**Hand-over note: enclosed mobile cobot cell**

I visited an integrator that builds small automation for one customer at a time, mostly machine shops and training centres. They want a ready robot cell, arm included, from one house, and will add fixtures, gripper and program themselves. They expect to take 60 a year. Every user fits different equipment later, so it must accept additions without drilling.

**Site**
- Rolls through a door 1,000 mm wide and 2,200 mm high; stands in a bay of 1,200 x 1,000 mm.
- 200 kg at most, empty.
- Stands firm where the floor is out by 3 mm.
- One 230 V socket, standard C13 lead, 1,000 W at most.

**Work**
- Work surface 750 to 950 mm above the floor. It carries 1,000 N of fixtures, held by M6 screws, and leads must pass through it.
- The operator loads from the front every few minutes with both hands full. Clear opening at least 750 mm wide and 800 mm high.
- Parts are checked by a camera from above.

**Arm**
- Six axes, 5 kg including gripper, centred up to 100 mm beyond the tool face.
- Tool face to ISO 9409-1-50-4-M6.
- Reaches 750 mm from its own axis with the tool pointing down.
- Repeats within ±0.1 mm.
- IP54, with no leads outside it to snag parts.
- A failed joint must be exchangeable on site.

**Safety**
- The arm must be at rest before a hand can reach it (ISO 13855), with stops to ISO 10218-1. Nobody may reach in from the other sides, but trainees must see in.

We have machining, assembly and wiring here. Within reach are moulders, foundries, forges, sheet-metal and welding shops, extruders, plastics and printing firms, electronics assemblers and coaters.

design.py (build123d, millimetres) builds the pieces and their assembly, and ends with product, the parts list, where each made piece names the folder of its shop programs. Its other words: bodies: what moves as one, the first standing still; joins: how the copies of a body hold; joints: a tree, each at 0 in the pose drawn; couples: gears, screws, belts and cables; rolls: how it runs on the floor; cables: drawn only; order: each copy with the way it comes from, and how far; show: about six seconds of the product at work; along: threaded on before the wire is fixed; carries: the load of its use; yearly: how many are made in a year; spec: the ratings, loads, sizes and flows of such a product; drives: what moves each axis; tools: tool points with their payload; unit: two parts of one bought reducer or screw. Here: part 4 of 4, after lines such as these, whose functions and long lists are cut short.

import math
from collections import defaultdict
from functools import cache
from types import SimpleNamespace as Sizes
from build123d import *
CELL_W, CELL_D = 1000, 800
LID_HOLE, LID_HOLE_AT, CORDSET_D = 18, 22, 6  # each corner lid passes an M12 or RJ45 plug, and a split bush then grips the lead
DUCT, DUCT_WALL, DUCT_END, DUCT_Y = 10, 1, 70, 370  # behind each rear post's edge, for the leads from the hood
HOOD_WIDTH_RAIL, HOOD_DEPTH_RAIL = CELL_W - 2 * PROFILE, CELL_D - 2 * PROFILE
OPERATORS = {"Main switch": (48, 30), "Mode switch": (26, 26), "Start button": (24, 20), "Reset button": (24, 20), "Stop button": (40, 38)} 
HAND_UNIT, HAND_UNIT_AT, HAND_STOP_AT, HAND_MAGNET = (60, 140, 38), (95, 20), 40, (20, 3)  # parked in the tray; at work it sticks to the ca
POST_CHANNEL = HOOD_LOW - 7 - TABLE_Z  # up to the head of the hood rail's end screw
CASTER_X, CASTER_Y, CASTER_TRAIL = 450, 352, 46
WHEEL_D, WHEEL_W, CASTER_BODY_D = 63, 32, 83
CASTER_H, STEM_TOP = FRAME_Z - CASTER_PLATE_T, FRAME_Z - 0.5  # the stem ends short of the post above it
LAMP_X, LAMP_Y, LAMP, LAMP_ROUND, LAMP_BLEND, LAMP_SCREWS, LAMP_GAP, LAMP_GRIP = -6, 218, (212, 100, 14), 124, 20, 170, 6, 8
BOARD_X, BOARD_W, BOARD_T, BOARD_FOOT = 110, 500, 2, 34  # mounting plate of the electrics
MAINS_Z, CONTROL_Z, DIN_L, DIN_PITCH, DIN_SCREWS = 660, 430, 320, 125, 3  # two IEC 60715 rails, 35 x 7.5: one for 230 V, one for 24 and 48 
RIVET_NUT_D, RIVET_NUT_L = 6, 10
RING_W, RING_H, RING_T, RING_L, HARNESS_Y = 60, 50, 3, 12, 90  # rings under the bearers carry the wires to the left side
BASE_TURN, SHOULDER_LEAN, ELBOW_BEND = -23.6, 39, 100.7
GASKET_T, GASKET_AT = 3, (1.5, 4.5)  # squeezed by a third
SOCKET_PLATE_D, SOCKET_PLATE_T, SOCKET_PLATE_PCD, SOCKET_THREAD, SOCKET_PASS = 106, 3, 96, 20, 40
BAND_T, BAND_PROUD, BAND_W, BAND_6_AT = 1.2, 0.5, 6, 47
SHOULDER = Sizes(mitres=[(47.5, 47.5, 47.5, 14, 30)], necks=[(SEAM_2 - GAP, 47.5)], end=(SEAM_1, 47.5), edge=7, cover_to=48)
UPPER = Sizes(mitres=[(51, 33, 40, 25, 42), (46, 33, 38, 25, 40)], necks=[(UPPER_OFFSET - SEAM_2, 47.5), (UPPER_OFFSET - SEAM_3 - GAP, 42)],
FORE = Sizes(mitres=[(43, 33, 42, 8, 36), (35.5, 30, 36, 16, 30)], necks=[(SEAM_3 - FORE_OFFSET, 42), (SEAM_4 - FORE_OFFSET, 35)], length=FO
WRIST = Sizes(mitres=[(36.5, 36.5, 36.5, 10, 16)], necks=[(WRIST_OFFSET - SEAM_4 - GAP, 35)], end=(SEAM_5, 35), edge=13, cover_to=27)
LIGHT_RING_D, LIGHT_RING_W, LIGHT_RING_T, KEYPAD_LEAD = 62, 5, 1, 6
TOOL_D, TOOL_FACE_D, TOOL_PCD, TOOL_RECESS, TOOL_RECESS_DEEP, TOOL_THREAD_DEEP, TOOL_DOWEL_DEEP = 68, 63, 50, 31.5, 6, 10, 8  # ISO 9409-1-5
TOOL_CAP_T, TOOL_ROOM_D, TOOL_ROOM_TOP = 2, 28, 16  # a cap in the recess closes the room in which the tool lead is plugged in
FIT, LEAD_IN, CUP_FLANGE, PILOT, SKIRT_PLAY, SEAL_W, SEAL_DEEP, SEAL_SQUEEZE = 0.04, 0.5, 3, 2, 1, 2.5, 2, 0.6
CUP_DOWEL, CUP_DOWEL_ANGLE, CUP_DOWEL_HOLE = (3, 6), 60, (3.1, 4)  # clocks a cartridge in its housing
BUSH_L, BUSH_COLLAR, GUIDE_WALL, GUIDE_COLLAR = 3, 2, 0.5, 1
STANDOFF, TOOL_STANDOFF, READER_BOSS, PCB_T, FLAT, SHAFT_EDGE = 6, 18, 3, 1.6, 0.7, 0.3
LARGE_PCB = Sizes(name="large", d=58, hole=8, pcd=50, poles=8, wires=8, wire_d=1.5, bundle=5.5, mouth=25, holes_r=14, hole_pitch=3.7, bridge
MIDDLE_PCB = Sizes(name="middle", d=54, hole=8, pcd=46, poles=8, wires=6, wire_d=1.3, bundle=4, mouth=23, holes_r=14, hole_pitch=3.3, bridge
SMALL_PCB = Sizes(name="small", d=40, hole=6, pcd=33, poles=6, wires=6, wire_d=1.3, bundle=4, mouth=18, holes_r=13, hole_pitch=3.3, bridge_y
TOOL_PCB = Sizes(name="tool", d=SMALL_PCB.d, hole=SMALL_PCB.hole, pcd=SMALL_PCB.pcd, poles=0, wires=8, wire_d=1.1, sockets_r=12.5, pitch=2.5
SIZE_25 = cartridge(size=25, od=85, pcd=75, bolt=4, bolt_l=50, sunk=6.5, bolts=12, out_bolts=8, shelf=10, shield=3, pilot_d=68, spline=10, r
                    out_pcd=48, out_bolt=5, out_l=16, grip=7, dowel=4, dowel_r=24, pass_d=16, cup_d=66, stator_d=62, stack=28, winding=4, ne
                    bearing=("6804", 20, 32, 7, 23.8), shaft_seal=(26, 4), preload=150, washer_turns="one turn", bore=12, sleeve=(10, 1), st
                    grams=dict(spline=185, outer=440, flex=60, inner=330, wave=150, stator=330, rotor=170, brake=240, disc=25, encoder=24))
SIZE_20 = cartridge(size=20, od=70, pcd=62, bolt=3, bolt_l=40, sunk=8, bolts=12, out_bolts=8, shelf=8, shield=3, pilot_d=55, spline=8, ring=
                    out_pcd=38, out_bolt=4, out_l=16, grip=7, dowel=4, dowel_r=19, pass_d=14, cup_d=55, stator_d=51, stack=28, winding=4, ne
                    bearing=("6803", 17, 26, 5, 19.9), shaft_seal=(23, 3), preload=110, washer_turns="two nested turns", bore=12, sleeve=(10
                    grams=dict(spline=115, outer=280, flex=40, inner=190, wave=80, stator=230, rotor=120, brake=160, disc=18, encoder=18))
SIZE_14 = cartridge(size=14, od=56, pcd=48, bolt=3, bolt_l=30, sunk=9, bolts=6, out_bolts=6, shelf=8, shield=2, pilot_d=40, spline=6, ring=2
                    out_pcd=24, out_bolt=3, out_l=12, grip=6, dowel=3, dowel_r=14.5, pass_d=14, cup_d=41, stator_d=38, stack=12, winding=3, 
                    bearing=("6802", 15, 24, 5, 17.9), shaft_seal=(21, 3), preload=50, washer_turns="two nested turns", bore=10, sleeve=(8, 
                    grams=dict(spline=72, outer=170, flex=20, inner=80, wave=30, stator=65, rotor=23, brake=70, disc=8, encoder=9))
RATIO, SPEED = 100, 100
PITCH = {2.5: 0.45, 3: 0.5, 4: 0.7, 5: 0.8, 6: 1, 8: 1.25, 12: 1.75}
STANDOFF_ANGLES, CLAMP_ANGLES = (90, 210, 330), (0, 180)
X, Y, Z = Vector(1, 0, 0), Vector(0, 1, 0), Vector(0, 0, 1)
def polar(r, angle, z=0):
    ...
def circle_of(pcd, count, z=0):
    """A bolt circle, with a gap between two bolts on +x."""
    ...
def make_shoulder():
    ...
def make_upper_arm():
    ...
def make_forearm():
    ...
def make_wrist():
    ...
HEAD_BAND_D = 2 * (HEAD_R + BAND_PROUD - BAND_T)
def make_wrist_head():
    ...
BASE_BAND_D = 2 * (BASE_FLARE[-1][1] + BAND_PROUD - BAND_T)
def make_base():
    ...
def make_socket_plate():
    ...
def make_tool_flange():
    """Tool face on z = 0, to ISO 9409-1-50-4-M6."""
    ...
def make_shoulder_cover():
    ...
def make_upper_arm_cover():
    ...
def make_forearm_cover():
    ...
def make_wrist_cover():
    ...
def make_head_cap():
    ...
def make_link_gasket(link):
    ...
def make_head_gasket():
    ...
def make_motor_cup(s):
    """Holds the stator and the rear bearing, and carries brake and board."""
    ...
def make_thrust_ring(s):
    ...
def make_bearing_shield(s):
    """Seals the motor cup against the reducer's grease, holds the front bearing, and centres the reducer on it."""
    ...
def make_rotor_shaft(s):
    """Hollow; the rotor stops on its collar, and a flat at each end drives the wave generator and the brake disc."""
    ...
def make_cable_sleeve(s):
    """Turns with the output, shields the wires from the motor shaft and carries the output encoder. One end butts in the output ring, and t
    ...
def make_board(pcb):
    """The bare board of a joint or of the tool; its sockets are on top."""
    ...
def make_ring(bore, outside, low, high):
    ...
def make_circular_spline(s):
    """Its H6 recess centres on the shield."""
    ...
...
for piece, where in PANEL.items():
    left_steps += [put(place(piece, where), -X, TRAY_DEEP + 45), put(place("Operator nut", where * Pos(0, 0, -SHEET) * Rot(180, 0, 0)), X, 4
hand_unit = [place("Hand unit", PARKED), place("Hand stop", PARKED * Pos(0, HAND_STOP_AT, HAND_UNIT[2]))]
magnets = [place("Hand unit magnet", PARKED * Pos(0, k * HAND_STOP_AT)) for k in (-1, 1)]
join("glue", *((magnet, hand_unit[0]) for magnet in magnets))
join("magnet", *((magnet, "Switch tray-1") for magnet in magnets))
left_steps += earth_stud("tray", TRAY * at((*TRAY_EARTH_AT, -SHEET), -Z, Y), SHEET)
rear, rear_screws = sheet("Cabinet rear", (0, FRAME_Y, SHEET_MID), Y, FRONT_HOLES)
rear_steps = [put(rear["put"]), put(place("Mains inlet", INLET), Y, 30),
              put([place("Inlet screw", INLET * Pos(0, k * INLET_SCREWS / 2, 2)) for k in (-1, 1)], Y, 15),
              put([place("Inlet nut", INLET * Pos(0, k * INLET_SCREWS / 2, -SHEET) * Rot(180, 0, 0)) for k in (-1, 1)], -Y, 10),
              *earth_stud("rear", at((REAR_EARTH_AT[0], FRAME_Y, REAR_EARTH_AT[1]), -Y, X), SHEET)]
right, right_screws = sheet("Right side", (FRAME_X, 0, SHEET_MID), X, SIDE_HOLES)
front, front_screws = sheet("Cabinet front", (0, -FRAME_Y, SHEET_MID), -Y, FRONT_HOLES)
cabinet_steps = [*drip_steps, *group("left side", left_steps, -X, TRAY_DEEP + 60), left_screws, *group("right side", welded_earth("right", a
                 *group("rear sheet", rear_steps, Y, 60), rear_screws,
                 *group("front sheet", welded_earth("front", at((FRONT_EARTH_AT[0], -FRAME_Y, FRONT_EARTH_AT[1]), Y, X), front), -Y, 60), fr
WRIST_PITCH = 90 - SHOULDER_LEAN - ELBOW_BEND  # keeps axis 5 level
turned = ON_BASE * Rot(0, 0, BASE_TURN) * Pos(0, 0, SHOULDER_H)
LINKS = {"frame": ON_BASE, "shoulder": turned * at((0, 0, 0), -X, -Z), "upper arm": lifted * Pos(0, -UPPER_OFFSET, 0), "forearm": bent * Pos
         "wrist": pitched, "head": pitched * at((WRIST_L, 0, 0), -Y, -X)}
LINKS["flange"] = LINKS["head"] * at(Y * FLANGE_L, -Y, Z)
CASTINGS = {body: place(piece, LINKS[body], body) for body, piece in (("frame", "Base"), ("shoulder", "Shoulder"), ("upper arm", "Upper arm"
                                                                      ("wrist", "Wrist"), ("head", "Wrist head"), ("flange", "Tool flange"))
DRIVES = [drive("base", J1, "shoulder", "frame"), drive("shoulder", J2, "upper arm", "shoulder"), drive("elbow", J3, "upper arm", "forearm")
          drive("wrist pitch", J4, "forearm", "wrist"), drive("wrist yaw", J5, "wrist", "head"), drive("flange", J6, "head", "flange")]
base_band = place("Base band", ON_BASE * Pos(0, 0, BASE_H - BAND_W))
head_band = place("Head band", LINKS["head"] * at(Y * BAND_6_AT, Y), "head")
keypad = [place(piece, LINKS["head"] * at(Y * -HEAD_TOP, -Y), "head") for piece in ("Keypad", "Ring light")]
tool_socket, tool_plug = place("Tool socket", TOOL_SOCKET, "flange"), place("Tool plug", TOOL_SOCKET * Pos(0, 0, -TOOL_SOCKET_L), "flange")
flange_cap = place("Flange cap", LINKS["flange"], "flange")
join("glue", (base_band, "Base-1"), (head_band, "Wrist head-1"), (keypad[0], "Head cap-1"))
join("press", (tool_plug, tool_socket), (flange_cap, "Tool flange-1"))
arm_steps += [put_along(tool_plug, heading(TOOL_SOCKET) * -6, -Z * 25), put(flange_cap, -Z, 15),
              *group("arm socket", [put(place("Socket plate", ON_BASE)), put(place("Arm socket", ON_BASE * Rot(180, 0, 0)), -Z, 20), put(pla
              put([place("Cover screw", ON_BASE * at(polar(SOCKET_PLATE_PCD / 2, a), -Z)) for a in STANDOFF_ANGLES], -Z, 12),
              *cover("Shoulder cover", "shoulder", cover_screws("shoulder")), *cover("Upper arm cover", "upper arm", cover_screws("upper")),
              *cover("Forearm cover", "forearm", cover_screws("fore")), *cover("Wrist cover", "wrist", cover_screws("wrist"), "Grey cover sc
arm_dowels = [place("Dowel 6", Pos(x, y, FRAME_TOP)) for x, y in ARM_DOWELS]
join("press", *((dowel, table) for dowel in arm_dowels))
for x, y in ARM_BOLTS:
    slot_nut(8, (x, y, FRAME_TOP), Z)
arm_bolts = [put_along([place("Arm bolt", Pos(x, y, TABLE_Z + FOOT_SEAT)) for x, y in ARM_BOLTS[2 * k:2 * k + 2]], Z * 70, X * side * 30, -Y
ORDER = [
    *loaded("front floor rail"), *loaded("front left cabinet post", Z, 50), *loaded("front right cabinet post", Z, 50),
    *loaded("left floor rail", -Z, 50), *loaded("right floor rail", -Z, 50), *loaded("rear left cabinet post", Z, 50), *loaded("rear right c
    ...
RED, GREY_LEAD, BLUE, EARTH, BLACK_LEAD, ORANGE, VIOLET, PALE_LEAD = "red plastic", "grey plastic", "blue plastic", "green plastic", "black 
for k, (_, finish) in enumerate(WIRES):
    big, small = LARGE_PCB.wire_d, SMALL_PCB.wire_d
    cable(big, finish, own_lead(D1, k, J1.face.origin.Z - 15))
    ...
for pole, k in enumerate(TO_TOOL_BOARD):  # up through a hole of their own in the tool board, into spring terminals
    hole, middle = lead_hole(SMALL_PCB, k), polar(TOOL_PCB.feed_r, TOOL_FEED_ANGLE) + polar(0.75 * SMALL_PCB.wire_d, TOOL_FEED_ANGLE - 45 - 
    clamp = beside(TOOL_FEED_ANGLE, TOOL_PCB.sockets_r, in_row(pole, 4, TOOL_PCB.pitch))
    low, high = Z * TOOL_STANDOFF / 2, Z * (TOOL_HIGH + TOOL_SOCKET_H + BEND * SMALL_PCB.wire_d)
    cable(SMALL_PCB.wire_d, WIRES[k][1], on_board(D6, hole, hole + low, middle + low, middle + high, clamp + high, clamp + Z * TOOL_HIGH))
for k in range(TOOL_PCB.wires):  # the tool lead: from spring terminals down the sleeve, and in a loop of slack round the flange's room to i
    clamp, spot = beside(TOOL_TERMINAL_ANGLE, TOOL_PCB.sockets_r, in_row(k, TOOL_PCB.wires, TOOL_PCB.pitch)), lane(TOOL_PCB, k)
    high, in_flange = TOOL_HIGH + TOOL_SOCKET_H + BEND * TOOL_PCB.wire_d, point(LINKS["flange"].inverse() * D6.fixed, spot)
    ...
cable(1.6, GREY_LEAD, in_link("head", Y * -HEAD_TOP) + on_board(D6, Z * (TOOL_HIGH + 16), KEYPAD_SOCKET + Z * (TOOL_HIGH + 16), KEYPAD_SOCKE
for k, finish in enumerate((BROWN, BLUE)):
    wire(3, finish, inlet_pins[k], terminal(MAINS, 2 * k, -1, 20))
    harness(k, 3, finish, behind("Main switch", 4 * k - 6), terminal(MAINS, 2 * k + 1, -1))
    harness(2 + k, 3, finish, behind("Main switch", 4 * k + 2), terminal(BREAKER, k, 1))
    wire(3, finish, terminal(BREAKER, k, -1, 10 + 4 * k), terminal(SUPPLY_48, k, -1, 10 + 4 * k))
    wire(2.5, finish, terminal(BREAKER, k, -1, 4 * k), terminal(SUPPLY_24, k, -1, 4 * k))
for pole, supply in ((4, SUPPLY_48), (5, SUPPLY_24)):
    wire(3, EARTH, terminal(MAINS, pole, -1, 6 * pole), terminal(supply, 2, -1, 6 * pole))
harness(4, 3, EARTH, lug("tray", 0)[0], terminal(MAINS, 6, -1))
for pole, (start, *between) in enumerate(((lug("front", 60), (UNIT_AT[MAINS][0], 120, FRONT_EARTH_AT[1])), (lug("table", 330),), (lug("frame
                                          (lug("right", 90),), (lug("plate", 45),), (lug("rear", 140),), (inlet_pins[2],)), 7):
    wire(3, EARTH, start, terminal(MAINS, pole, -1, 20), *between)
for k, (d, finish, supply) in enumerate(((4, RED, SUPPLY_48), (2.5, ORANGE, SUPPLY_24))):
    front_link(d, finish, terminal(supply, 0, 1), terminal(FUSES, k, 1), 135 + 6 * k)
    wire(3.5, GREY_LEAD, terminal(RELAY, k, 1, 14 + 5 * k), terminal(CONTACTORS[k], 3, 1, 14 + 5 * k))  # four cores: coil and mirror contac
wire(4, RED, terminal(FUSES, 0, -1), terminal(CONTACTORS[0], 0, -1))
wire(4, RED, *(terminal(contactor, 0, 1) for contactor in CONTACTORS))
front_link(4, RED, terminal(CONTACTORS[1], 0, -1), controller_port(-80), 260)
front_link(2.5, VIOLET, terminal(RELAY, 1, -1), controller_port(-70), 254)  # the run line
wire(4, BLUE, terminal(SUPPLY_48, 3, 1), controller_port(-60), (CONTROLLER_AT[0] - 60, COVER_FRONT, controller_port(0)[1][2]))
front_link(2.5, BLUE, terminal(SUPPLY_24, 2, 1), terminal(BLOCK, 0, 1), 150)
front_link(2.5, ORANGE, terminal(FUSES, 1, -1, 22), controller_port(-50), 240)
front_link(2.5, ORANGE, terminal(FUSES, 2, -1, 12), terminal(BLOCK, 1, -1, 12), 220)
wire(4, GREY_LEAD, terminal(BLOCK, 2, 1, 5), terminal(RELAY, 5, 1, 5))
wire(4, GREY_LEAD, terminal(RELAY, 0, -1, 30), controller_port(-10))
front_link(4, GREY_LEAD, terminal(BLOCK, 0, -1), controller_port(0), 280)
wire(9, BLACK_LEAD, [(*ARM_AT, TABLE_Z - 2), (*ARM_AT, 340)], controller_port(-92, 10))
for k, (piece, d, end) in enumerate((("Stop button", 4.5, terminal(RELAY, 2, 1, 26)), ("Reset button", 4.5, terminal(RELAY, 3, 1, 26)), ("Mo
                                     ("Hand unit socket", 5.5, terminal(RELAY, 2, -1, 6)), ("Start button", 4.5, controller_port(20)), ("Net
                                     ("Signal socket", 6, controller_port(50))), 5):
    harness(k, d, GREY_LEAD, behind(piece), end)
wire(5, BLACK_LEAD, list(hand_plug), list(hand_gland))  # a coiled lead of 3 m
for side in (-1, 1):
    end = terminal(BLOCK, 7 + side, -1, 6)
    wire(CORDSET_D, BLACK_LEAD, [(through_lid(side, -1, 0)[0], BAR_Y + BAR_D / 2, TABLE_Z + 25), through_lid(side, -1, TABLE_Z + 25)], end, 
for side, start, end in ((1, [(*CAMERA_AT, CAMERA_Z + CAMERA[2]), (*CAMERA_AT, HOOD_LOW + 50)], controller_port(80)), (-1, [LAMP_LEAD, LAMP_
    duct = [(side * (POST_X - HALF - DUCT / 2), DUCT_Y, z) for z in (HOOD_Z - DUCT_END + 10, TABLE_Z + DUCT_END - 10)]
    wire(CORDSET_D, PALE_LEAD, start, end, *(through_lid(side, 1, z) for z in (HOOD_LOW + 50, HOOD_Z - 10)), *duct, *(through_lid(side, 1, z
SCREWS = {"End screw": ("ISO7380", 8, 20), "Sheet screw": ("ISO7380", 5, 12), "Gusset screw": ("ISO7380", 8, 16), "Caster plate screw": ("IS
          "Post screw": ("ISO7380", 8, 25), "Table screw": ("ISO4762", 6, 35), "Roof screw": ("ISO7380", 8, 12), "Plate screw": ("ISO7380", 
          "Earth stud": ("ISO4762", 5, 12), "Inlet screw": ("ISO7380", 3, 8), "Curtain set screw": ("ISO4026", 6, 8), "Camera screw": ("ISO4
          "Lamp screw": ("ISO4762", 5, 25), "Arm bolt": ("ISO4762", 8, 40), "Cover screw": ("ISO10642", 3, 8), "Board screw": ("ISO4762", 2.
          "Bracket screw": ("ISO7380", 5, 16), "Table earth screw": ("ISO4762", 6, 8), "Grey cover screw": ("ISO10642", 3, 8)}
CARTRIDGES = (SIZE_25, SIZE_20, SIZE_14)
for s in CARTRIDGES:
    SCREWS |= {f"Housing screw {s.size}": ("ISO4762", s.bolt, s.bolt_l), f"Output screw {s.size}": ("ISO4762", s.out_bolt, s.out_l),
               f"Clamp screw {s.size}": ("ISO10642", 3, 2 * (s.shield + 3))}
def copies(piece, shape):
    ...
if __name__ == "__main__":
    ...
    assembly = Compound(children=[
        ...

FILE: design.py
        *copies("Earth lug M5", make_earth_lug(5)),  # Earth lug M5
        *copies("Earth lug M6", make_earth_lug(6)),  # Earth lug M6
        *copies("Post channel", make_channel(POST_CHANNEL)),  # Post channel
        *copies("Side channel", make_channel(HOOD_DEPTH_RAIL)),  # Side channel
        *copies("Rear channel", make_channel(HOOD_WIDTH_RAIL)),  # Rear channel
        *copies("Side sill", make_channel(HOOD_DEPTH_RAIL, sill=True)),  # Side sill
        *copies("Rear sill", make_channel(HOOD_WIDTH_RAIL, sill=True)),  # Rear sill
        *copies("Slot nut M5", make_slot_nut(5)),  # Slot nut M5
        *copies("Slot nut M8", make_slot_nut(8)),  # Slot nut M8
        *copies("Mains inlet", make_inlet()),  # Mains inlet
        *copies("Operator nut", make_nut(22, 27, 5)),  # Operator nut
        *copies("Earth nut", make_nut(5, 8, 4.7)),  # Earth nut
        *copies("Inlet nut", make_nut(3, 5.5, 2.4)),  # Inlet nut
        *copies("Arm supply", make_din_unit(*DIN_UNITS["Arm supply"])),  # Arm supply
        *copies("Control supply", make_din_unit(*DIN_UNITS["Control supply"])),  # Control supply
        *copies("Fuses", make_din_unit(*DIN_UNITS["Fuses"])),  # Fuses
        *copies("Contactor", make_din_unit(*DIN_UNITS["Contactor"])),  # Contactor
        *copies("Safety relay", make_din_unit(*DIN_UNITS["Safety relay"])),  # Safety relay
        *copies("Control terminals", make_din_unit(*DIN_UNITS["Control terminals"])),  # Control terminals
        *copies("Breaker", make_din_unit(*DIN_UNITS["Breaker"])),  # Breaker
        *copies("Mains terminals", make_din_unit(*DIN_UNITS["Mains terminals"])),  # Mains terminals
        *copies("End stop", make_din_unit(*DIN_UNITS["End stop"])),  # End stop
        *copies("Main switch", make_operator(*OPERATORS["Main switch"])),  # Main switch
        *copies("Reset button", make_operator(*OPERATORS["Reset button"])),  # Reset button
        *copies("Stop button", make_operator(*OPERATORS["Stop button"])),  # Stop button
        *copies("Mode switch", make_operator(*OPERATORS["Mode switch"])),  # Mode switch
        *copies("Start button", make_operator(*OPERATORS["Start button"])),  # Start button
        *copies("Network socket", make_panel_socket()),  # Network socket
        *copies("Signal socket", make_panel_socket()),  # Signal socket
        *copies("Hand unit socket", make_panel_socket()),  # Hand unit socket
        *copies("Hand unit", make_hand_unit()),  # Hand unit
        *copies("Hand stop", make_hand_stop()),  # Hand stop
        *copies("Hand unit magnet", make_magnet()),  # Hand unit magnet
        *copies("Base", make_base()),  # Base
        *copies("Shoulder", make_shoulder()),  # Shoulder
        *copies("Upper arm", make_upper_arm()),  # Upper arm
        *copies("Forearm", make_forearm()),  # Forearm
        *copies("Wrist", make_wrist()),  # Wrist
        *copies("Wrist head", make_wrist_head()),  # Wrist head
        *copies("Tool flange", make_tool_flange()),  # Tool flange
        *copies("Socket plate", make_socket_plate()),  # Socket plate
        *copies("Shoulder cover", make_shoulder_cover()),  # Shoulder cover
        *copies("Upper arm cover", make_upper_arm_cover()),  # Upper arm cover
        *copies("Forearm cover", make_forearm_cover()),  # Forearm cover
        *copies("Wrist cover", make_wrist_cover()),  # Wrist cover
        *copies("Head cap", make_head_cap()),  # Head cap
        *copies("Shoulder cover gasket", make_link_gasket(SHOULDER)),  # Shoulder cover gasket
        *copies("Upper arm cover gasket", make_link_gasket(UPPER)),  # Upper arm cover gasket
        *copies("Forearm cover gasket", make_link_gasket(FORE)),  # Forearm cover gasket
        *copies("Wrist cover gasket", make_link_gasket(WRIST)),  # Wrist cover gasket
        *copies("Head cap gasket", make_head_gasket()),  # Head cap gasket
        *copies("Keypad", make_keypad()),  # Keypad
        *copies("Ring light", make_ring(LIGHT_RING_D - 2 * LIGHT_RING_W, LIGHT_RING_D, 0, LIGHT_RING_T)),  # Ring light
        *copies("Base band", make_ring(BASE_BAND_D + FIT, BASE_BAND_D + 2 * BAND_T, 0, BAND_W)),  # Base band
        *copies("Head band", make_ring(HEAD_BAND_D + FIT, HEAD_BAND_D + 2 * BAND_T, 0, BAND_W)),  # Head band
        *copies("Arm socket", make_socket(SOCKET_THREAD, 26, 15, 14)),  # Arm socket
        *copies("Socket nut", make_nut(SOCKET_THREAD, 24, 4)),  # Socket nut
        *copies("Tool socket", make_tool_socket()),  # Tool socket
        *copies("Tool plug", make_tool_plug()),  # Tool plug
        *copies("Flange cap", make_flange_cap()),  # Flange cap
        *copies("Driver board large", make_board(LARGE_PCB)),  # Driver board large
        *copies("Driver board middle", make_board(MIDDLE_PCB)),  # Driver board middle
        *copies("Driver board small", make_board(SMALL_PCB)),  # Driver board small
        *copies("Tool board", make_board(TOOL_PCB)),  # Tool board
        *copies("Tool standoff", make_standoff(TOOL_STANDOFF, 10, 10)),  # Tool standoff
        *copies("Cup dowel", make_dowel(*CUP_DOWEL)),  # Cup dowel
        *copies("Dowel 3", make_dowel(3, 10)),  # Dowel 3
        *copies("Dowel 4", make_dowel(4, 10)),  # Dowel 4
        *copies("Dowel 6", make_dowel(6, 18)),  # Dowel 6
        *copies("Motor cup 25", make_motor_cup(SIZE_25)),  # Motor cup 25
        *copies("Bearing shield 25", make_bearing_shield(SIZE_25)),  # Bearing shield 25
        *copies("Rotor shaft 25", make_rotor_shaft(SIZE_25)),  # Rotor shaft 25
        *copies("Cable sleeve 25", make_cable_sleeve(SIZE_25)),  # Cable sleeve 25
        *copies("Circular spline 25", make_circular_spline(SIZE_25)),  # Circular spline 25
        *copies("Bearing ring 25", make_bearing_ring(SIZE_25)),  # Bearing ring 25
        *copies("Output ring 25", make_output_ring(SIZE_25)),  # Output ring 25
        *copies("Flexspline 25", make_flexspline(SIZE_25)),  # Flexspline 25
        *copies("Wave generator 25", make_wave_generator(SIZE_25)),  # Wave generator 25
        *copies("Stator 25", make_stator(SIZE_25)),  # Stator 25
        *copies("Rotor 25", make_rotor(SIZE_25)),  # Rotor 25
        *copies("Bearing inner 25", make_bearing_inner(SIZE_25)),  # Bearing inner 25
        *copies("Bearing outer 25", make_bearing_outer(SIZE_25)),  # Bearing outer 25
        *copies("Wave washer 25", make_wave_washer(SIZE_25)),  # Wave washer 25
        *copies("Thrust ring 25", make_thrust_ring(SIZE_25)),  # Thrust ring 25
        *copies("Sleeve bearing inner 25", make_sleeve_bearing_inner(SIZE_25)),  # Sleeve bearing inner 25
        *copies("Sleeve bearing outer 25", make_sleeve_bearing_outer(SIZE_25)),  # Sleeve bearing outer 25
        *copies("Brake 25", make_brake(SIZE_25)),  # Brake 25
        *copies("Brake disc 25", make_brake_disc(SIZE_25)),  # Brake disc 25
        *copies("Motor encoder 25", make_motor_encoder(SIZE_25)),  # Motor encoder 25
        *copies("Output encoder 25", make_output_encoder(SIZE_25)),  # Output encoder 25
        *copies("Encoder reader 25", make_encoder_reader(SIZE_25)),  # Encoder reader 25
        *copies("Shaft seal 25", make_shaft_seal(SIZE_25)),  # Shaft seal 25
        *copies("Sleeve seal 25", make_sleeve_seal(SIZE_25)),  # Sleeve seal 25
        *copies("Standoff 25", make_standoff(STANDOFF, SIZE_25.brake_l + 5, STANDOFF - 1)),  # Standoff 25
        *copies("Seam seal 25", make_seam_seal(SIZE_25)),  # Seam seal 25
        *copies("Cable bush 25", make_cable_bush(SIZE_25)),  # Cable bush 25
        *copies("Wire guide 25", make_wire_guide(SIZE_25)),  # Wire guide 25
        *copies("Motor cup 20", make_motor_cup(SIZE_20)),  # Motor cup 20
        *copies("Bearing shield 20", make_bearing_shield(SIZE_20)),  # Bearing shield 20
        *copies("Rotor shaft 20", make_rotor_shaft(SIZE_20)),  # Rotor shaft 20
        *copies("Cable sleeve 20", make_cable_sleeve(SIZE_20)),  # Cable sleeve 20
        *copies("Circular spline 20", make_circular_spline(SIZE_20)),  # Circular spline 20
        *copies("Bearing ring 20", make_bearing_ring(SIZE_20)),  # Bearing ring 20
        *copies("Output ring 20", make_output_ring(SIZE_20)),  # Output ring 20
        *copies("Flexspline 20", make_flexspline(SIZE_20)),  # Flexspline 20
        *copies("Wave generator 20", make_wave_generator(SIZE_20)),  # Wave generator 20
        *copies("Stator 20", make_stator(SIZE_20)),  # Stator 20
        *copies("Rotor 20", make_rotor(SIZE_20)),  # Rotor 20
        *copies("Bearing inner 20", make_bearing_inner(SIZE_20)),  # Bearing inner 20
        *copies("Bearing outer 20", make_bearing_outer(SIZE_20)),  # Bearing outer 20
        *copies("Wave washer 20", make_wave_washer(SIZE_20)),  # Wave washer 20
        *copies("Thrust ring 20", make_thrust_ring(SIZE_20)),  # Thrust ring 20
        *copies("Sleeve bearing inner 20", make_sleeve_bearing_inner(SIZE_20)),  # Sleeve bearing inner 20
        *copies("Sleeve bearing outer 20", make_sleeve_bearing_outer(SIZE_20)),  # Sleeve bearing outer 20
        *copies("Brake 20", make_brake(SIZE_20)),  # Brake 20
        *copies("Brake disc 20", make_brake_disc(SIZE_20)),  # Brake disc 20
        *copies("Motor encoder 20", make_motor_encoder(SIZE_20)),  # Motor encoder 20
        *copies("Output encoder 20", make_output_encoder(SIZE_20)),  # Output encoder 20
        *copies("Encoder reader 20", make_encoder_reader(SIZE_20)),  # Encoder reader 20
        *copies("Shaft seal 20", make_shaft_seal(SIZE_20)),  # Shaft seal 20
        *copies("Sleeve seal 20", make_sleeve_seal(SIZE_20)),  # Sleeve seal 20
        *copies("Standoff 20", make_standoff(STANDOFF, SIZE_20.brake_l + 5, STANDOFF - 1)),  # Standoff 20
        *copies("Seam seal 20", make_seam_seal(SIZE_20)),  # Seam seal 20
        *copies("Cable bush 20", make_cable_bush(SIZE_20)),  # Cable bush 20
        *copies("Wire guide 20", make_wire_guide(SIZE_20)),  # Wire guide 20
        *copies("Motor cup 14", make_motor_cup(SIZE_14)),  # Motor cup 14
        *copies("Bearing shield 14", make_bearing_shield(SIZE_14)),  # Bearing shield 14
        *copies("Rotor shaft 14", make_rotor_shaft(SIZE_14)),  # Rotor shaft 14
        *copies("Cable sleeve 14", make_cable_sleeve(SIZE_14)),  # Cable sleeve 14
        *copies("Circular spline 14", make_circular_spline(SIZE_14)),  # Circular spline 14
        *copies("Bearing ring 14", make_bearing_ring(SIZE_14)),  # Bearing ring 14
        *copies("Output ring 14", make_output_ring(SIZE_14)),  # Output ring 14
        *copies("Flexspline 14", make_flexspline(SIZE_14)),  # Flexspline 14
        *copies("Wave generator 14", make_wave_generator(SIZE_14)),  # Wave generator 14
        *copies("Stator 14", make_stator(SIZE_14)),  # Stator 14
        *copies("Rotor 14", make_rotor(SIZE_14)),  # Rotor 14
        *copies("Bearing inner 14", make_bearing_inner(SIZE_14)),  # Bearing inner 14
        *copies("Bearing outer 14", make_bearing_outer(SIZE_14)),  # Bearing outer 14
        *copies("Wave washer 14", make_wave_washer(SIZE_14)),  # Wave washer 14
        *copies("Thrust ring 14", make_thrust_ring(SIZE_14)),  # Thrust ring 14
        *copies("Sleeve bearing inner 14", make_sleeve_bearing_inner(SIZE_14)),  # Sleeve bearing inner 14
        *copies("Sleeve bearing outer 14", make_sleeve_bearing_outer(SIZE_14)),  # Sleeve bearing outer 14
        *copies("Brake 14", make_brake(SIZE_14)),  # Brake 14
        *copies("Brake disc 14", make_brake_disc(SIZE_14)),  # Brake disc 14
        *copies("Motor encoder 14", make_motor_encoder(SIZE_14)),  # Motor encoder 14
        *copies("Output encoder 14", make_output_encoder(SIZE_14)),  # Output encoder 14
        *copies("Encoder reader 14", make_encoder_reader(SIZE_14)),  # Encoder reader 14
        *copies("Shaft seal 14", make_shaft_seal(SIZE_14)),  # Shaft seal 14
        *copies("Sleeve seal 14", make_sleeve_seal(SIZE_14)),  # Sleeve seal 14
        *copies("Standoff 14", make_standoff(STANDOFF, SIZE_14.brake_l + 5, STANDOFF - 1)),  # Standoff 14
        *copies("Seam seal 14", make_seam_seal(SIZE_14)),  # Seam seal 14
        *copies("Cable bush 14", make_cable_bush(SIZE_14)),  # Cable bush 14
        *copies("Wire guide 14", make_wire_guide(SIZE_14)),  # Wire guide 14
        *copies("End screw", make_screw(*SCREWS["End screw"])),  # End screw
        *copies("Sheet screw", make_screw(*SCREWS["Sheet screw"])),  # Sheet screw
        *copies("Gusset screw", make_screw(*SCREWS["Gusset screw"])),  # Gusset screw
        *copies("Caster plate screw", make_screw(*SCREWS["Caster plate screw"])),  # Caster plate screw
        *copies("Post screw", make_screw(*SCREWS["Post screw"])),  # Post screw
        *copies("Table screw", make_screw(*SCREWS["Table screw"])),  # Table screw
        *copies("Roof screw", make_screw(*SCREWS["Roof screw"])),  # Roof screw
        *copies("Plate screw", make_screw(*SCREWS["Plate screw"])),  # Plate screw
        *copies("Earth stud", make_screw(*SCREWS["Earth stud"])),  # Earth stud
        *copies("Table earth screw", make_screw(*SCREWS["Table earth screw"])),  # Table earth screw
        *copies("Bracket screw", make_screw(*SCREWS["Bracket screw"])),  # Bracket screw
        *copies("Inlet screw", make_screw(*SCREWS["Inlet screw"])),  # Inlet screw
        *copies("Curtain set screw", make_screw(*SCREWS["Curtain set screw"])),  # Curtain set screw
        *copies("Camera screw", make_screw(*SCREWS["Camera screw"])),  # Camera screw
        *copies("Lamp screw", make_screw(*SCREWS["Lamp screw"])),  # Lamp screw
        *copies("Arm bolt", make_screw(*SCREWS["Arm bolt"])),  # Arm bolt
        *copies("Cover screw", make_screw(*SCREWS["Cover screw"])),  # Cover screw
        *copies("Grey cover screw", make_screw(*SCREWS["Grey cover screw"])),  # Grey cover screw
        *copies("Board screw", make_screw(*SCREWS["Board screw"])),  # Board screw
        *copies("Housing screw 25", make_screw(*SCREWS["Housing screw 25"])),  # Housing screw 25
        *copies("Output screw 25", make_screw(*SCREWS["Output screw 25"])),  # Output screw 25
        *copies("Clamp screw 25", make_screw(*SCREWS["Clamp screw 25"])),  # Clamp screw 25

        *copies("Housing screw 20", make_screw(*SCREWS["Housing screw 20"])),  # Housing screw 20
        *copies("Output screw 20", make_screw(*SCREWS["Output screw 20"])),  # Output screw 20
        *copies("Clamp screw 20", make_screw(*SCREWS["Clamp screw 20"])),  # Clamp screw 20
        *copies("Housing screw 14", make_screw(*SCREWS["Housing screw 14"])),  # Housing screw 14
        *copies("Output screw 14", make_screw(*SCREWS["Output screw 14"])),  # Output screw 14
        *copies("Clamp screw 14", make_screw(*SCREWS["Clamp screw 14"])),  # Clamp screw 14
    ])


# ---------------------------------------------------------------- the product
def made(material, finish, *names):
    return {name: {"folder": name.lower().replace(" ", "_"), "material": material, "finish": finish} for name in names}


def bought(name, finish, grams, material="steel", **more):
    return {"bought": name, "finish": finish, "material": material, "grams": grams, **more}


def thread(male, d, start, stop, pitch=None):
    return {"male": male, "d": d, "pitch": pitch or PITCH[d], "from": xyz(Vector(start)), "to": xyz(Vector(stop))}


NAVY, WHITE, GREY, BLACK, ANODISED = "#1f1f33 paint", "#f4f1ee paint", "#5d5f5c plastic", "#141414 plastic", "#d9dad9 anodised aluminium"
CASTER, CURTAIN = "levelling caster, wheel 63 x 32, M12 stem, 250 kg", "safety light curtain type 4, 14 mm, 950 high, without blind zones, 15 ms, 24 V 4 W, emitter and receiver"
HAND = "hand unit 24 V with emergency stop, three-position enabling switch and start button, coiled lead 3 m"
PIECES = {
    **made("aluminium 6063-T6", ANODISED, "Cabinet post", "Upper post", "Width rail", "Depth rail", "Table width rail", "Table depth rail", "Bearer", "Hood width rail", "Hood depth rail"),
    **made("aluminium 6061-T6", ANODISED, "Table"), **made("aluminium 6061-T6", "aluminium", "Tool flange"), **made("aluminium 5052-H32", "aluminium", "Socket plate"),
    **made("steel DC01", NAVY, "Cabinet front", "Cabinet rear", "Right side", "Left side", "Switch tray", "Hood front", "Hood side", "Roof"),
    **made("galvanised steel DX51D", "zinc steel", "Floor", "Mounting plate", "Drip cover"), **made("mild steel S235", "blackened steel", "Caster plate", "Mirrored caster plate"),
    **made("PC", "clear", "Side pane", "Rear pane"), **made("PA12", BLACK, "Lid", "Corner lid"), **made("aluminium 6061-T6", "#141414 anodised aluminium", "Curtain bracket"),
    **made("aluminium A356", WHITE, "Base", "Shoulder", "Upper arm", "Forearm", "Wrist", "Wrist head"),  # heat treated to T6
    **made("ABS", GREY, "Upper arm cover", "Forearm cover"), **made("PA12", GREY, "Shoulder cover", "Wrist cover", "Head cap"),
    **made("FR4", "green plastic", "Driver board large", "Driver board middle", "Driver board small", "Tool board"),
    **{name: {"bought": f"{standard} M{d}x{length}"} for name, (standard, d, length) in SCREWS.items()},
    "Dowel 3": {"bought": "ISO2338 3x10"}, "Dowel 4": {"bought": "ISO2338 4x10"}, "Dowel 6": {"bought": "ISO2338 6x18"}, "Cup dowel": {"bought": "ISO2338 3x6"},
    "Earth nut": {"bought": "ISO4032 M5"}, "Inlet nut": {"bought": "ISO4032 M3"},
    **{f"Slot nut M{d}": bought(f"slot nut with sprung ball for slot 8, M{d}", "zinc steel", 11, threads=[thread(False, d, Z * NUT_TOP, Z * NUT_BOTTOM)]) for d in (5, 8)},
    "Rivet nut": bought("knurled blind rivet nut M4, flush head", "zinc steel", 1.2, threads=[thread(False, 4, Z * -RIVET_NUT_L, Z * -BOARD_T)]),
    "Weld stud": bought("earthing weld stud M5 x 10", "copper", 2, threads=[thread(True, 5, Z * 1, Z * 11)]),
    "Cable ring": bought(f"cable guide ring {RING_W} x {RING_H}", "grey plastic", 12, "PA6 V0"),
    "Gusset": bought("die-cast gusset 40 x 40 for slot 8", "aluminium", 45, "aluminium"),
    **{f"{name} channel": bought(f"glazing channel for slot 8 and a 5 mm pane, {length} long", "#a9aaa9 plastic", round(length / 13), "TPE")
       for name, length in (("Post", POST_CHANNEL), ("Side", HOOD_DEPTH_RAIL), ("Rear", HOOD_WIDTH_RAIL))},
    **{f"{name} sill": bought(f"self-adhesive U channel for a 5 mm pane, {length} long", "#a9aaa9 plastic", round(length / 20), "PVC") for name, length in (("Side", HOOD_DEPTH_RAIL), ("Rear", HOOD_WIDTH_RAIL))},
    "Lid bush": bought(f"split strain relief bush for a hole of {LID_HOLE} and a lead of {CORDSET_D}", "black rubber", 3.5, "rubber EPDM"),
    "Cable duct": bought(f"self-adhesive mini trunking {DUCT} x {DUCT}, {DUCT_L} long", PALE_LEAD, 40, "PVC"), "Lamp spacer": bought(f"spacer for M5, 10 x {LAMP_GAP}", BLACK, 0.4, "PA6"),
    "Tool standoff": bought(f"hexagon standoff M2.5 x {TOOL_STANDOFF}, stud 10", "brass", 2, "brass", threads=[thread(True, 2.5, (0, 0, 0), Z * -10), thread(False, 2.5, Z * TOOL_STANDOFF, Z * (TOOL_STANDOFF - 10))]),
    "Caster stem": bought(CASTER, BLACK, 130, threads=[thread(True, 12, Z * CASTER_H, Z * STEM_TOP)]), "Caster fork": bought(CASTER, "#161616 paint", 700, "aluminium"),
    "Caster wheel": bought(CASTER, "#3c3c3c plastic", 100, "PA6"), "Caster knob": bought(CASTER, "#d3201c plastic", 55, "PA6"), "Caster foot": bought(CASTER, "#6a6a6a plastic", 110),
    "Curtain bar": bought(CURTAIN, "#c8d400 paint", 620, "aluminium"), "Curtain window": bought(CURTAIN, "#35d020 plastic", 10, "acrylic"),
    "Curtain cap": bought(CURTAIN, BLACK, 25, "PA6"), "Stepped curtain cap": bought(CURTAIN, BLACK, 24, "PA6"),
    "Camera": bought("industrial camera with lens, 24 V 3 W", BLACK, 220, "aluminium"), "Lamp": bought("LED machine lamp 24 V 10 W", "#e2e2df paint", 550, "aluminium"),
    "DIN rail": bought(f"DIN rail 35 x 7.5, {DIN_L} long", "zinc steel", 115), **{f"Earth lug M{d}": bought(f"toothed ring terminal M{d} for an earth wire", "brass", 1.4, "brass") for d in (5, 6)},
    "Arm supply": bought("DIN rail power supply 230 V to 48 V 20 A, 960 W", "aluminium", 2400, "aluminium"),
    "Control supply": bought("DIN rail power supply 230 V to 24 V 10 A, 240 W", "aluminium", 650, "aluminium"),
    "Fuses": bought("DIN rail fuse holders with slow fuses: 48 V 12 A, and on one bridge 24 V 2 A and 3.15 A", "grey plastic", 110, "PA6 V0"),
    "Contactor": bought("contactor 48 V DC 25 A, coil 24 V, with mirror contact", "grey plastic", 300, "PA6 V0"),
    "Safety relay": bought("configurable safety relay 24 V, 16 inputs, 4 safe outputs, 15 ms, with monitored reset", "yellow plastic", 240, "PA6 V0"),
    "Control terminals": bought("terminal block 24 V, 10 poles", "grey plastic", 90, "PA6 V0"), "Mains terminals": bought("terminal block 230 V 24 A: two live, two neutral and ten bridged earth poles", "grey plastic", 120, "PA6 V0"),
    "End stop": bought("clip-on end clamp for DIN rail 35, 6 wide", "grey plastic", 6, "PA6 V0"),
    "Breaker": bought("circuit breaker 230 V C6, 2 poles", "white plastic", 220, "PA6 V0"),
    "Controller": bought("robot controller 48 V 25 A, logic 24 V 20 W, with Ethernet, user I/O, soft start, brake resistor, and two-channel safe limits of axis range, work space and speed by zone, category 3 PL d, 15 ms",
                         "dark grey paint", 1300, "aluminium"),
    "Mains inlet": bought("IEC 60320 C14 inlet 250 V 10 A with fuse and insulating boot", BLACK, 25, "PA6 V0"),
    **{piece: bought(name, finish, 70, "PA6 V0", threads=[thread(True, 22, (0, 0, 0), Z * -12, 1.5)]) for piece, name, finish in (
        ("Main switch", "lockable main switch 230 V 16 A, 2 poles, with terminal shroud", BLACK), ("Reset button", "blue push button 22 mm, 24 V", "blue plastic"),
        ("Start button", "green push button 22 mm, 24 V", "green plastic"),
        ("Mode switch", "key switch 22 mm, two positions, two channels, 24 V", BLACK), ("Stop button", "emergency stop button 22 mm, two break contacts, 24 V", "red plastic"))},
    **{piece: bought(f"panel feed-through 22 mm, {name}", BLACK, 30, "PA6 V0", threads=[thread(True, 22, (0, 0, 0), Z * -12, 1.5)]) for piece, name in (
        ("Network socket", "RJ45"), ("Signal socket", "M12 with 12 poles, 24 V"), ("Hand unit socket", "M12 with 17 poles, 24 V"))},
    "Hand unit": bought(HAND, "yellow plastic", 350, "ABS"), "Hand stop": bought(HAND, "red plastic", 20, "PA6"), "Hand unit magnet": {"bought": "MAGNET {}x{}".format(*HAND_MAGNET)},
    "Operator nut": bought("ring nut M22x1.5", BLACK, 3, "PA6", threads=[thread(False, 22, (0, 0, 0), Z * 5, 1.5)]),
    "Arm socket": bought("hybrid panel socket M20, 48 V 20 A, 24 V, run line and bus, with a keyed 8-pole tail", "nickel", 45, "brass", threads=[thread(True, SOCKET_THREAD, (0, 0, 0), Z * -15, 1.5)]),
    "Socket nut": bought("lock nut M20x1.5", "nickel", 6, "brass", threads=[thread(False, SOCKET_THREAD, (0, 0, 0), Z * 4, 1.5)]),
    "Tool socket": bought("panel socket M8, 8 poles, 30 V 1.5 A, with a keyed header at its back", "nickel", 5, "brass", threads=[thread(True, 8, (0, 0, 0), Z * -6, 1)]),
    "Tool plug": bought("keyed round crimp plug, 8 poles, 30 V 1.5 A", BLACK, 0.4, "PA6 V0"), "Flange cap": bought(f"sealing cap for a bore of {TOOL_RECESS}, {TOOL_CAP_T} thick", "black rubber", 2, "rubber NBR"),
    **{f"{name} gasket": bought(f"self-adhesive closed-cell foam tape 3 x {GASKET_T}, {length} long", "black rubber", length / 1000, "foam")
       for name, length in (("Shoulder cover", 350), ("Upper arm cover", 1100), ("Forearm cover", 900), ("Wrist cover", 230), ("Head cap", 330))},
    "Keypad": bought("self-adhesive keypad with ring light, 3.3 V", GREY, 4, "PC"), "Ring light": bought("self-adhesive keypad with ring light, 3.3 V", "#b9bbb8 plastic", 1, "PC"),
    "Base band": bought("self-adhesive rubber band 95 x 1.2 x 6", "#4a4b49 plastic", 3, "rubber EPDM"), "Head band": bought("self-adhesive rubber band 68 x 1.2 x 6", "#4a4b49 plastic", 2, "rubber EPDM"),
}
for name in ("Sheet screw", "Bracket screw", "Cover screw", "Roof screw"):
    PIECES[name]["finish"] = "blackened steel"
PIECES["Grey cover screw"]["finish"] = "#5d5f5c paint"
for s in CARTRIDGES:
    n, g = s.size, s.grams
    reducer = f"strain wave reducer size {n}, {RATIO}:1, with sealed crossed roller output bearing and a lip seal in its hollow shaft"
    encoder = f"inductive double absolute encoder, rings {s.targets[0]} and {s.targets[1]}, two independent read heads, each with its own SPI, 3.3 V"
    motor, brake = f"frameless servo motor {s.stator_d} x {s.stator_l}, 48 V {s.motor}, with thermistor", f"spring-applied brake {s.brake_d} x {s.brake_l}, 48 V, {s.brake}, for holding and for stops from 2000 rpm, closes in 20 ms"
    PIECES |= {
        **made("aluminium 6061-T6", "aluminium", f"Motor cup {n}", f"Bearing shield {n}"), **made("steel C45", "blackened steel", f"Rotor shaft {n}", f"Thrust ring {n}"),
        **made("stainless steel 304", "stainless steel", f"Cable sleeve {n}"),
        f"Circular spline {n}": bought(reducer, "steel", g["spline"], threads=[thread(False, 3, polar(s.pcd / 2, a, s.spline_z), polar(s.pcd / 2, a, s.ring_z)) for a in CLAMP_ANGLES]),
        f"Output ring {n}": bought(reducer, "steel", g["inner"], threads=[thread(False, s.out_bolt, p, p - Z * (s.out_l - s.grip + 2)) for p in circle_of(s.out_pcd, s.out_bolts, s.top)]),
        f"Bearing ring {n}": bought(reducer, "steel", g["outer"]), f"Flexspline {n}": bought(reducer, "steel", g["flex"]), f"Wave generator {n}": bought(reducer, "steel", g["wave"]),
        f"Stator {n}": bought(motor, "copper", g["stator"]), f"Rotor {n}": bought(motor, "blackened steel", g["rotor"]),
        f"Brake {n}": bought(brake, "zinc steel", g["brake"]), f"Brake disc {n}": bought(brake, "blackened steel", g["disc"]),
        f"Bearing inner {n}": {"bought": f"BEARING {s.bearing[0]}"}, f"Bearing outer {n}": {"bought": f"BEARING {s.bearing[0]}"},  # with two seals
        **{f"Sleeve bearing {ring} {n}": bought(f"ball bearing {s.steady[0]} ZZ, {s.sleeve[0]} x {s.steady_d} x {s.steady_w}", "steel", round(s.steady_d * s.steady_w / 60, 1)) for ring in ("inner", "outer")},
        f"Shaft seal {n}": bought(f"radial shaft seal {s.journal} x {s.seal_d} x {s.seal_w}", "black rubber", 1.5, "rubber FKM"), f"Sleeve seal {n}": bought(reducer, "black rubber", 0.5, "rubber FKM"),
        f"Wave washer {n}": bought(f"wave spring washer for a bearing of {s.bearing_d}, {s.washer_turns}, preset, free height 2, {s.preload} N at 1", "blackened steel", 0.5, "spring steel"),
        **{f"{piece} {n}": bought(encoder, finish, round(share * g["encoder"], 1), material) for piece, finish, share, material in (
            ("Motor encoder", "aluminium", 0.5, "aluminium"), ("Output encoder", BLACK, 0.15, "PBT-GF30"), ("Encoder reader", "green plastic", 0.35, "FR4"))},
        f"Standoff {n}": bought(f"hexagon standoff M2.5 x {STANDOFF}, stud {s.brake_l + 5}", "brass", 1.5, "brass",
                                threads=[thread(True, 2.5, (0, 0, 0), Z * -(s.brake_l + 5)), thread(False, 2.5, Z * STANDOFF, Z * 1)]),
        f"Cable bush {n}": bought(f"split strain relief bush for a hole of {s.pcb.hole} and a bundle of {s.pcb.bundle}", "black rubber", 0.3, "rubber EPDM"),
        f"Wire guide {n}": bought(f"flanged bush {s.pcb.hole - 2 * GUIDE_WALL:g} x {s.pcb.hole} x {BUSH_L} with a rounded mouth", "white plastic", 0.1, "acetal (POM)"),
        f"Seam seal {n}": bought(f"axial lip seal for a recess of {s.od + 2 * SEAL_W:g}", "black rubber", 1.5, "rubber NBR"),
    }

# The ranges are the arm's own, and like all arms of its kind it has no mechanical stops. In the cell the safe limits (see the stop circuit) keep it off beams, panes, hood and table.
# With 5 kg centred 100 beyond the flange, axis 4 holds 13 N m at worst: over its reducer's rating of 10, and still to be checked against the reducer's limit for mean torque.
AXES = [
    ("frame", "shoulder", Z, 360, BASE_TURN), ("shoulder", "upper arm", heading(turned, Y), 180, SHOULDER_LEAN), ("upper arm", "forearm", heading(turned, Y), 160, ELBOW_BEND),
    ("forearm", "wrist", heading(turned, Y), 360, WRIST_PITCH), ("wrist", "head", heading(turned, X), 360, 90), ("head", "flange", -Z, 360, 0)]
JOINTS = []
for d, (parent, child, way, limit, pose) in zip(DRIVES, AXES):
    centre = xyz(point(d.fixed, Z * d.s.top))
    JOINTS += [{"name": d.name, "type": "hinge", "on": parent, "moves": child, "at": centre, "axis": xyz(way), "range": [round(-limit - pose, 1), round(limit - pose, 1)]}]
JOINTS += [{"name": f"{d.name} rotor", "type": "hinge", "on": d.host, "moves": f"{d.name} rotor", "at": xyz(point(d.fixed)), "axis": xyz(axis[2])} for d, axis in zip(DRIVES, AXES)]
for key, where, _, spindle in CASTERS:
    JOINTS += [{"name": f"{key} swivel", "type": "hinge", "on": "frame", "moves": f"{key} fork", "at": xyz(point(where, Z * CASTER_TOP)), "axis": [0, 0, 1]},
               {"name": f"{key} wheel", "type": "hinge", "on": f"{key} fork", "moves": f"{key} wheel", "at": xyz(point(where, (0, -CASTER_TRAIL, WHEEL_D / 2))), "axis": [1, 0, 0]},
               {"name": f"{key} foot", "type": "slide", "on": f"{key} fork", "moves": f"{key} foot", "at": xyz(point(where, Z * COLLAR_Z)), "axis": [0, 0, -1], "range": [0, PAD_Z],
                "holds_by": spindle}]


def reach(base, shoulder, elbow, yaw=0, flange=0):
    return {"base": base, "shoulder": shoulder, "elbow": elbow, "wrist pitch": -shoulder - elbow, "wrist yaw": yaw, "flange": flange}


product = {
    "name": "Enclosed mobile cobot cell",
    "yearly": 60,
    "pieces": PIECES,
    "bodies": BODIES,
    "joins": JOINS,
    "joints": JOINTS,
    "couples": [{"follows": f"{d.name} rotor", "drive": d.name, "ratio": -RATIO if d.driven == axis[1] else RATIO, "between": d.gears, "unit": True} for d, axis in zip(DRIVES, AXES)],
    "drives": [{"joint": d.name, "by": d.motor, "rated": d.s.rated, "peak": d.s.peak, "speed": SPEED, "brake": True} for d in DRIVES],
    "tools": [{"on": "Tool flange-1", "at": xyz(point(LINKS["flange"])), "payload_kg": 5}],
    "rolls": {"along": [0, 1, 0], "wheels": [[f"{key} wheel", wheel] for key, _, wheel, _ in CASTERS]},
    # Supply rails
    #   230 V 5 A:  fused C14 inlet, mains terminals, main switch, C6 breaker, both supplies. Earth goes to ten bridged terminals, and from there by a wire each
    #               to both supplies, mounting plate, frame, table, front, rear and right sheet, and the switch tray, which is welded to the left sheet.
    #   48 V 20 A:  arm supply, 12 A slow fuse, two contactors in series, controller, arm socket, then from board to board: two red and two blue wires to axis 3
    #               (16 A peak), and from a 5 A fuse on its board one of each into the wrist. The controller's resistor takes what the motors give back in braking.
    #               Each brake hangs on the 48 V of its own board, so whatever takes a motor's supply away sets its brake.
    #   24 V 10 A:  control supply, then two fuses; its minus meets that of the 48 V in the controller.
    #     arm, 2 A:        never switched; the orange wire keeps all processors, encoders, the keypad and the tool alive through every stop.
    #     cell, 3.15 A:    control terminals, safety relay, contactor coils, controller logic, curtain, camera and lamp.
    #   Run line, 24 V 2 mA: a safe output of the relay, passed through the controller, and the violet wire to all six boards.
    # Each joint: the driver board's MOSFET bridge feeds the motor by its lead (three phases, 16 A peak on axes 1 to 3 and 6 A in the wrist, and the thermistor);
    # two switches in series feed the brake by the two-core lead, and hold it at a third of its voltage; the encoder reader plugs into its underside.
    # One processor drives the motor by the motor's encoder; a second, the monitor, reads the output's. Each sends its angle through a transceiver of its own,
    # and the controller's two channels compare them. A bridge works and a brake opens only with 48 V, the run line and the consent of both processors.
    # Each board counts its joint's whole turns, and stores them; the brakes keep a joint still while the cell is off.
    # The grey bus pair (CAN, terminated in the controller and on the tool board) links all seven boards.
    # The tool board carries the keypad, and gives the tool socket 24 V through a 1.1 A resettable fuse, two inputs, two switched outputs and RS-485.
    # Stop circuit: curtain, both emergency stops, enabling switch, mode switch, reset and the controller's safe limits go to the safety relay on two channels.
    #   Stop:     the relay drops the run line and both contactors at once, and either alone takes all torque away and sets all brakes (ISO 10218-1, category 0).
    #             The brakes bite 51 ms after a beam is broken (curtain 15, relay 15, board 1, brake 20), and slow the tool by 7 m/s2 or more.
    #             The reset button closes the contactors again if both mirror contacts have closed, and either start button goes on with the program.
    #   Limits:   axis 1 stays between -60 and 30 degrees from +x, and upper arm, elbow, forearm, wrist, tool and work in the zone of their speed; a step outside is a stop.
    #             The distances hold a hand's 2000 mm/s for the whole stopping time (ISO 13855), and the arm's own run-on.
    #                 speed, mm/s               80    250    500    750
    #                 stopping time, ms         91    115    151    187
    #                 behind the beams         195    260    365    480
    #                 inside panes and hood     15     35     70    115
    #   Teaching: the key mutes the curtain and sets 250 mm/s; the arm follows the hand on its keypad only while the enabling switch is held.
    #   Freeing:  the same way, with the hand unit at the opening, so the motors carry arm and load. Without power the brakes slip under about 400 N at the wrist.
    # Programs and the camera's image pass the network socket, and the signals of other machines the signal socket.
    # Grey, pale and black leads have several cores, and are drawn to one terminal of each unit; only the tool lead's plug is drawn; motor and brake leads are soldered to their board
    "cables": CABLES,
    # All screws in the arm and in the casters go in with threadlocker; "glue" in the cartridges is retaining compound.
    # A cartridge's plug passes the hole in the link that it drives, and latches into the next board in the window under that link's cover.
    # The tool lead's plug passes the flange's middle, and goes onto the socket's header from the tool face, before the cap.
    # A cartridge comes out whole after the link that it drives: axis 1's with the arm off the table, axis 2's after that of axis 1,
    # and those of the wrist one by one from the flange inward.
    "order": ORDER,
    "show": [
        {"move": reach(6, -3.5, 7.5), "seconds": 0.9, "steady": True}, {"move": reach(20, -8, 17, 0, 60), "seconds": 1}, {"move": reach(20, 3, 18, 0, 90), "seconds": 0.5},
        {"move": reach(24, -28, 22, 90, 210), "seconds": 1.9}, {"light": True, "seconds": 0.4},
        {"move": reach(35, -18, 40, 0, 330), "seconds": 1.9}, {"move": reach(35, -1, 42, 0, 360), "seconds": 0.6}],
    "carries": [{"on": ["Table-1"], "newtons": 1000}],
    "spec": {"size": [CELL_W, CELL_D, 1993], "grams": 193000,  # the arm's 14 kg and an estimate of 179 kg for the cell
             "volts": 230, "watts": 1000, "mates": [["Tool flange-1", "PCD 50"]],
             "loads": [{"on": "Tool flange-1", "newtons": 50, "way": [0, 0, -1]}]},
}
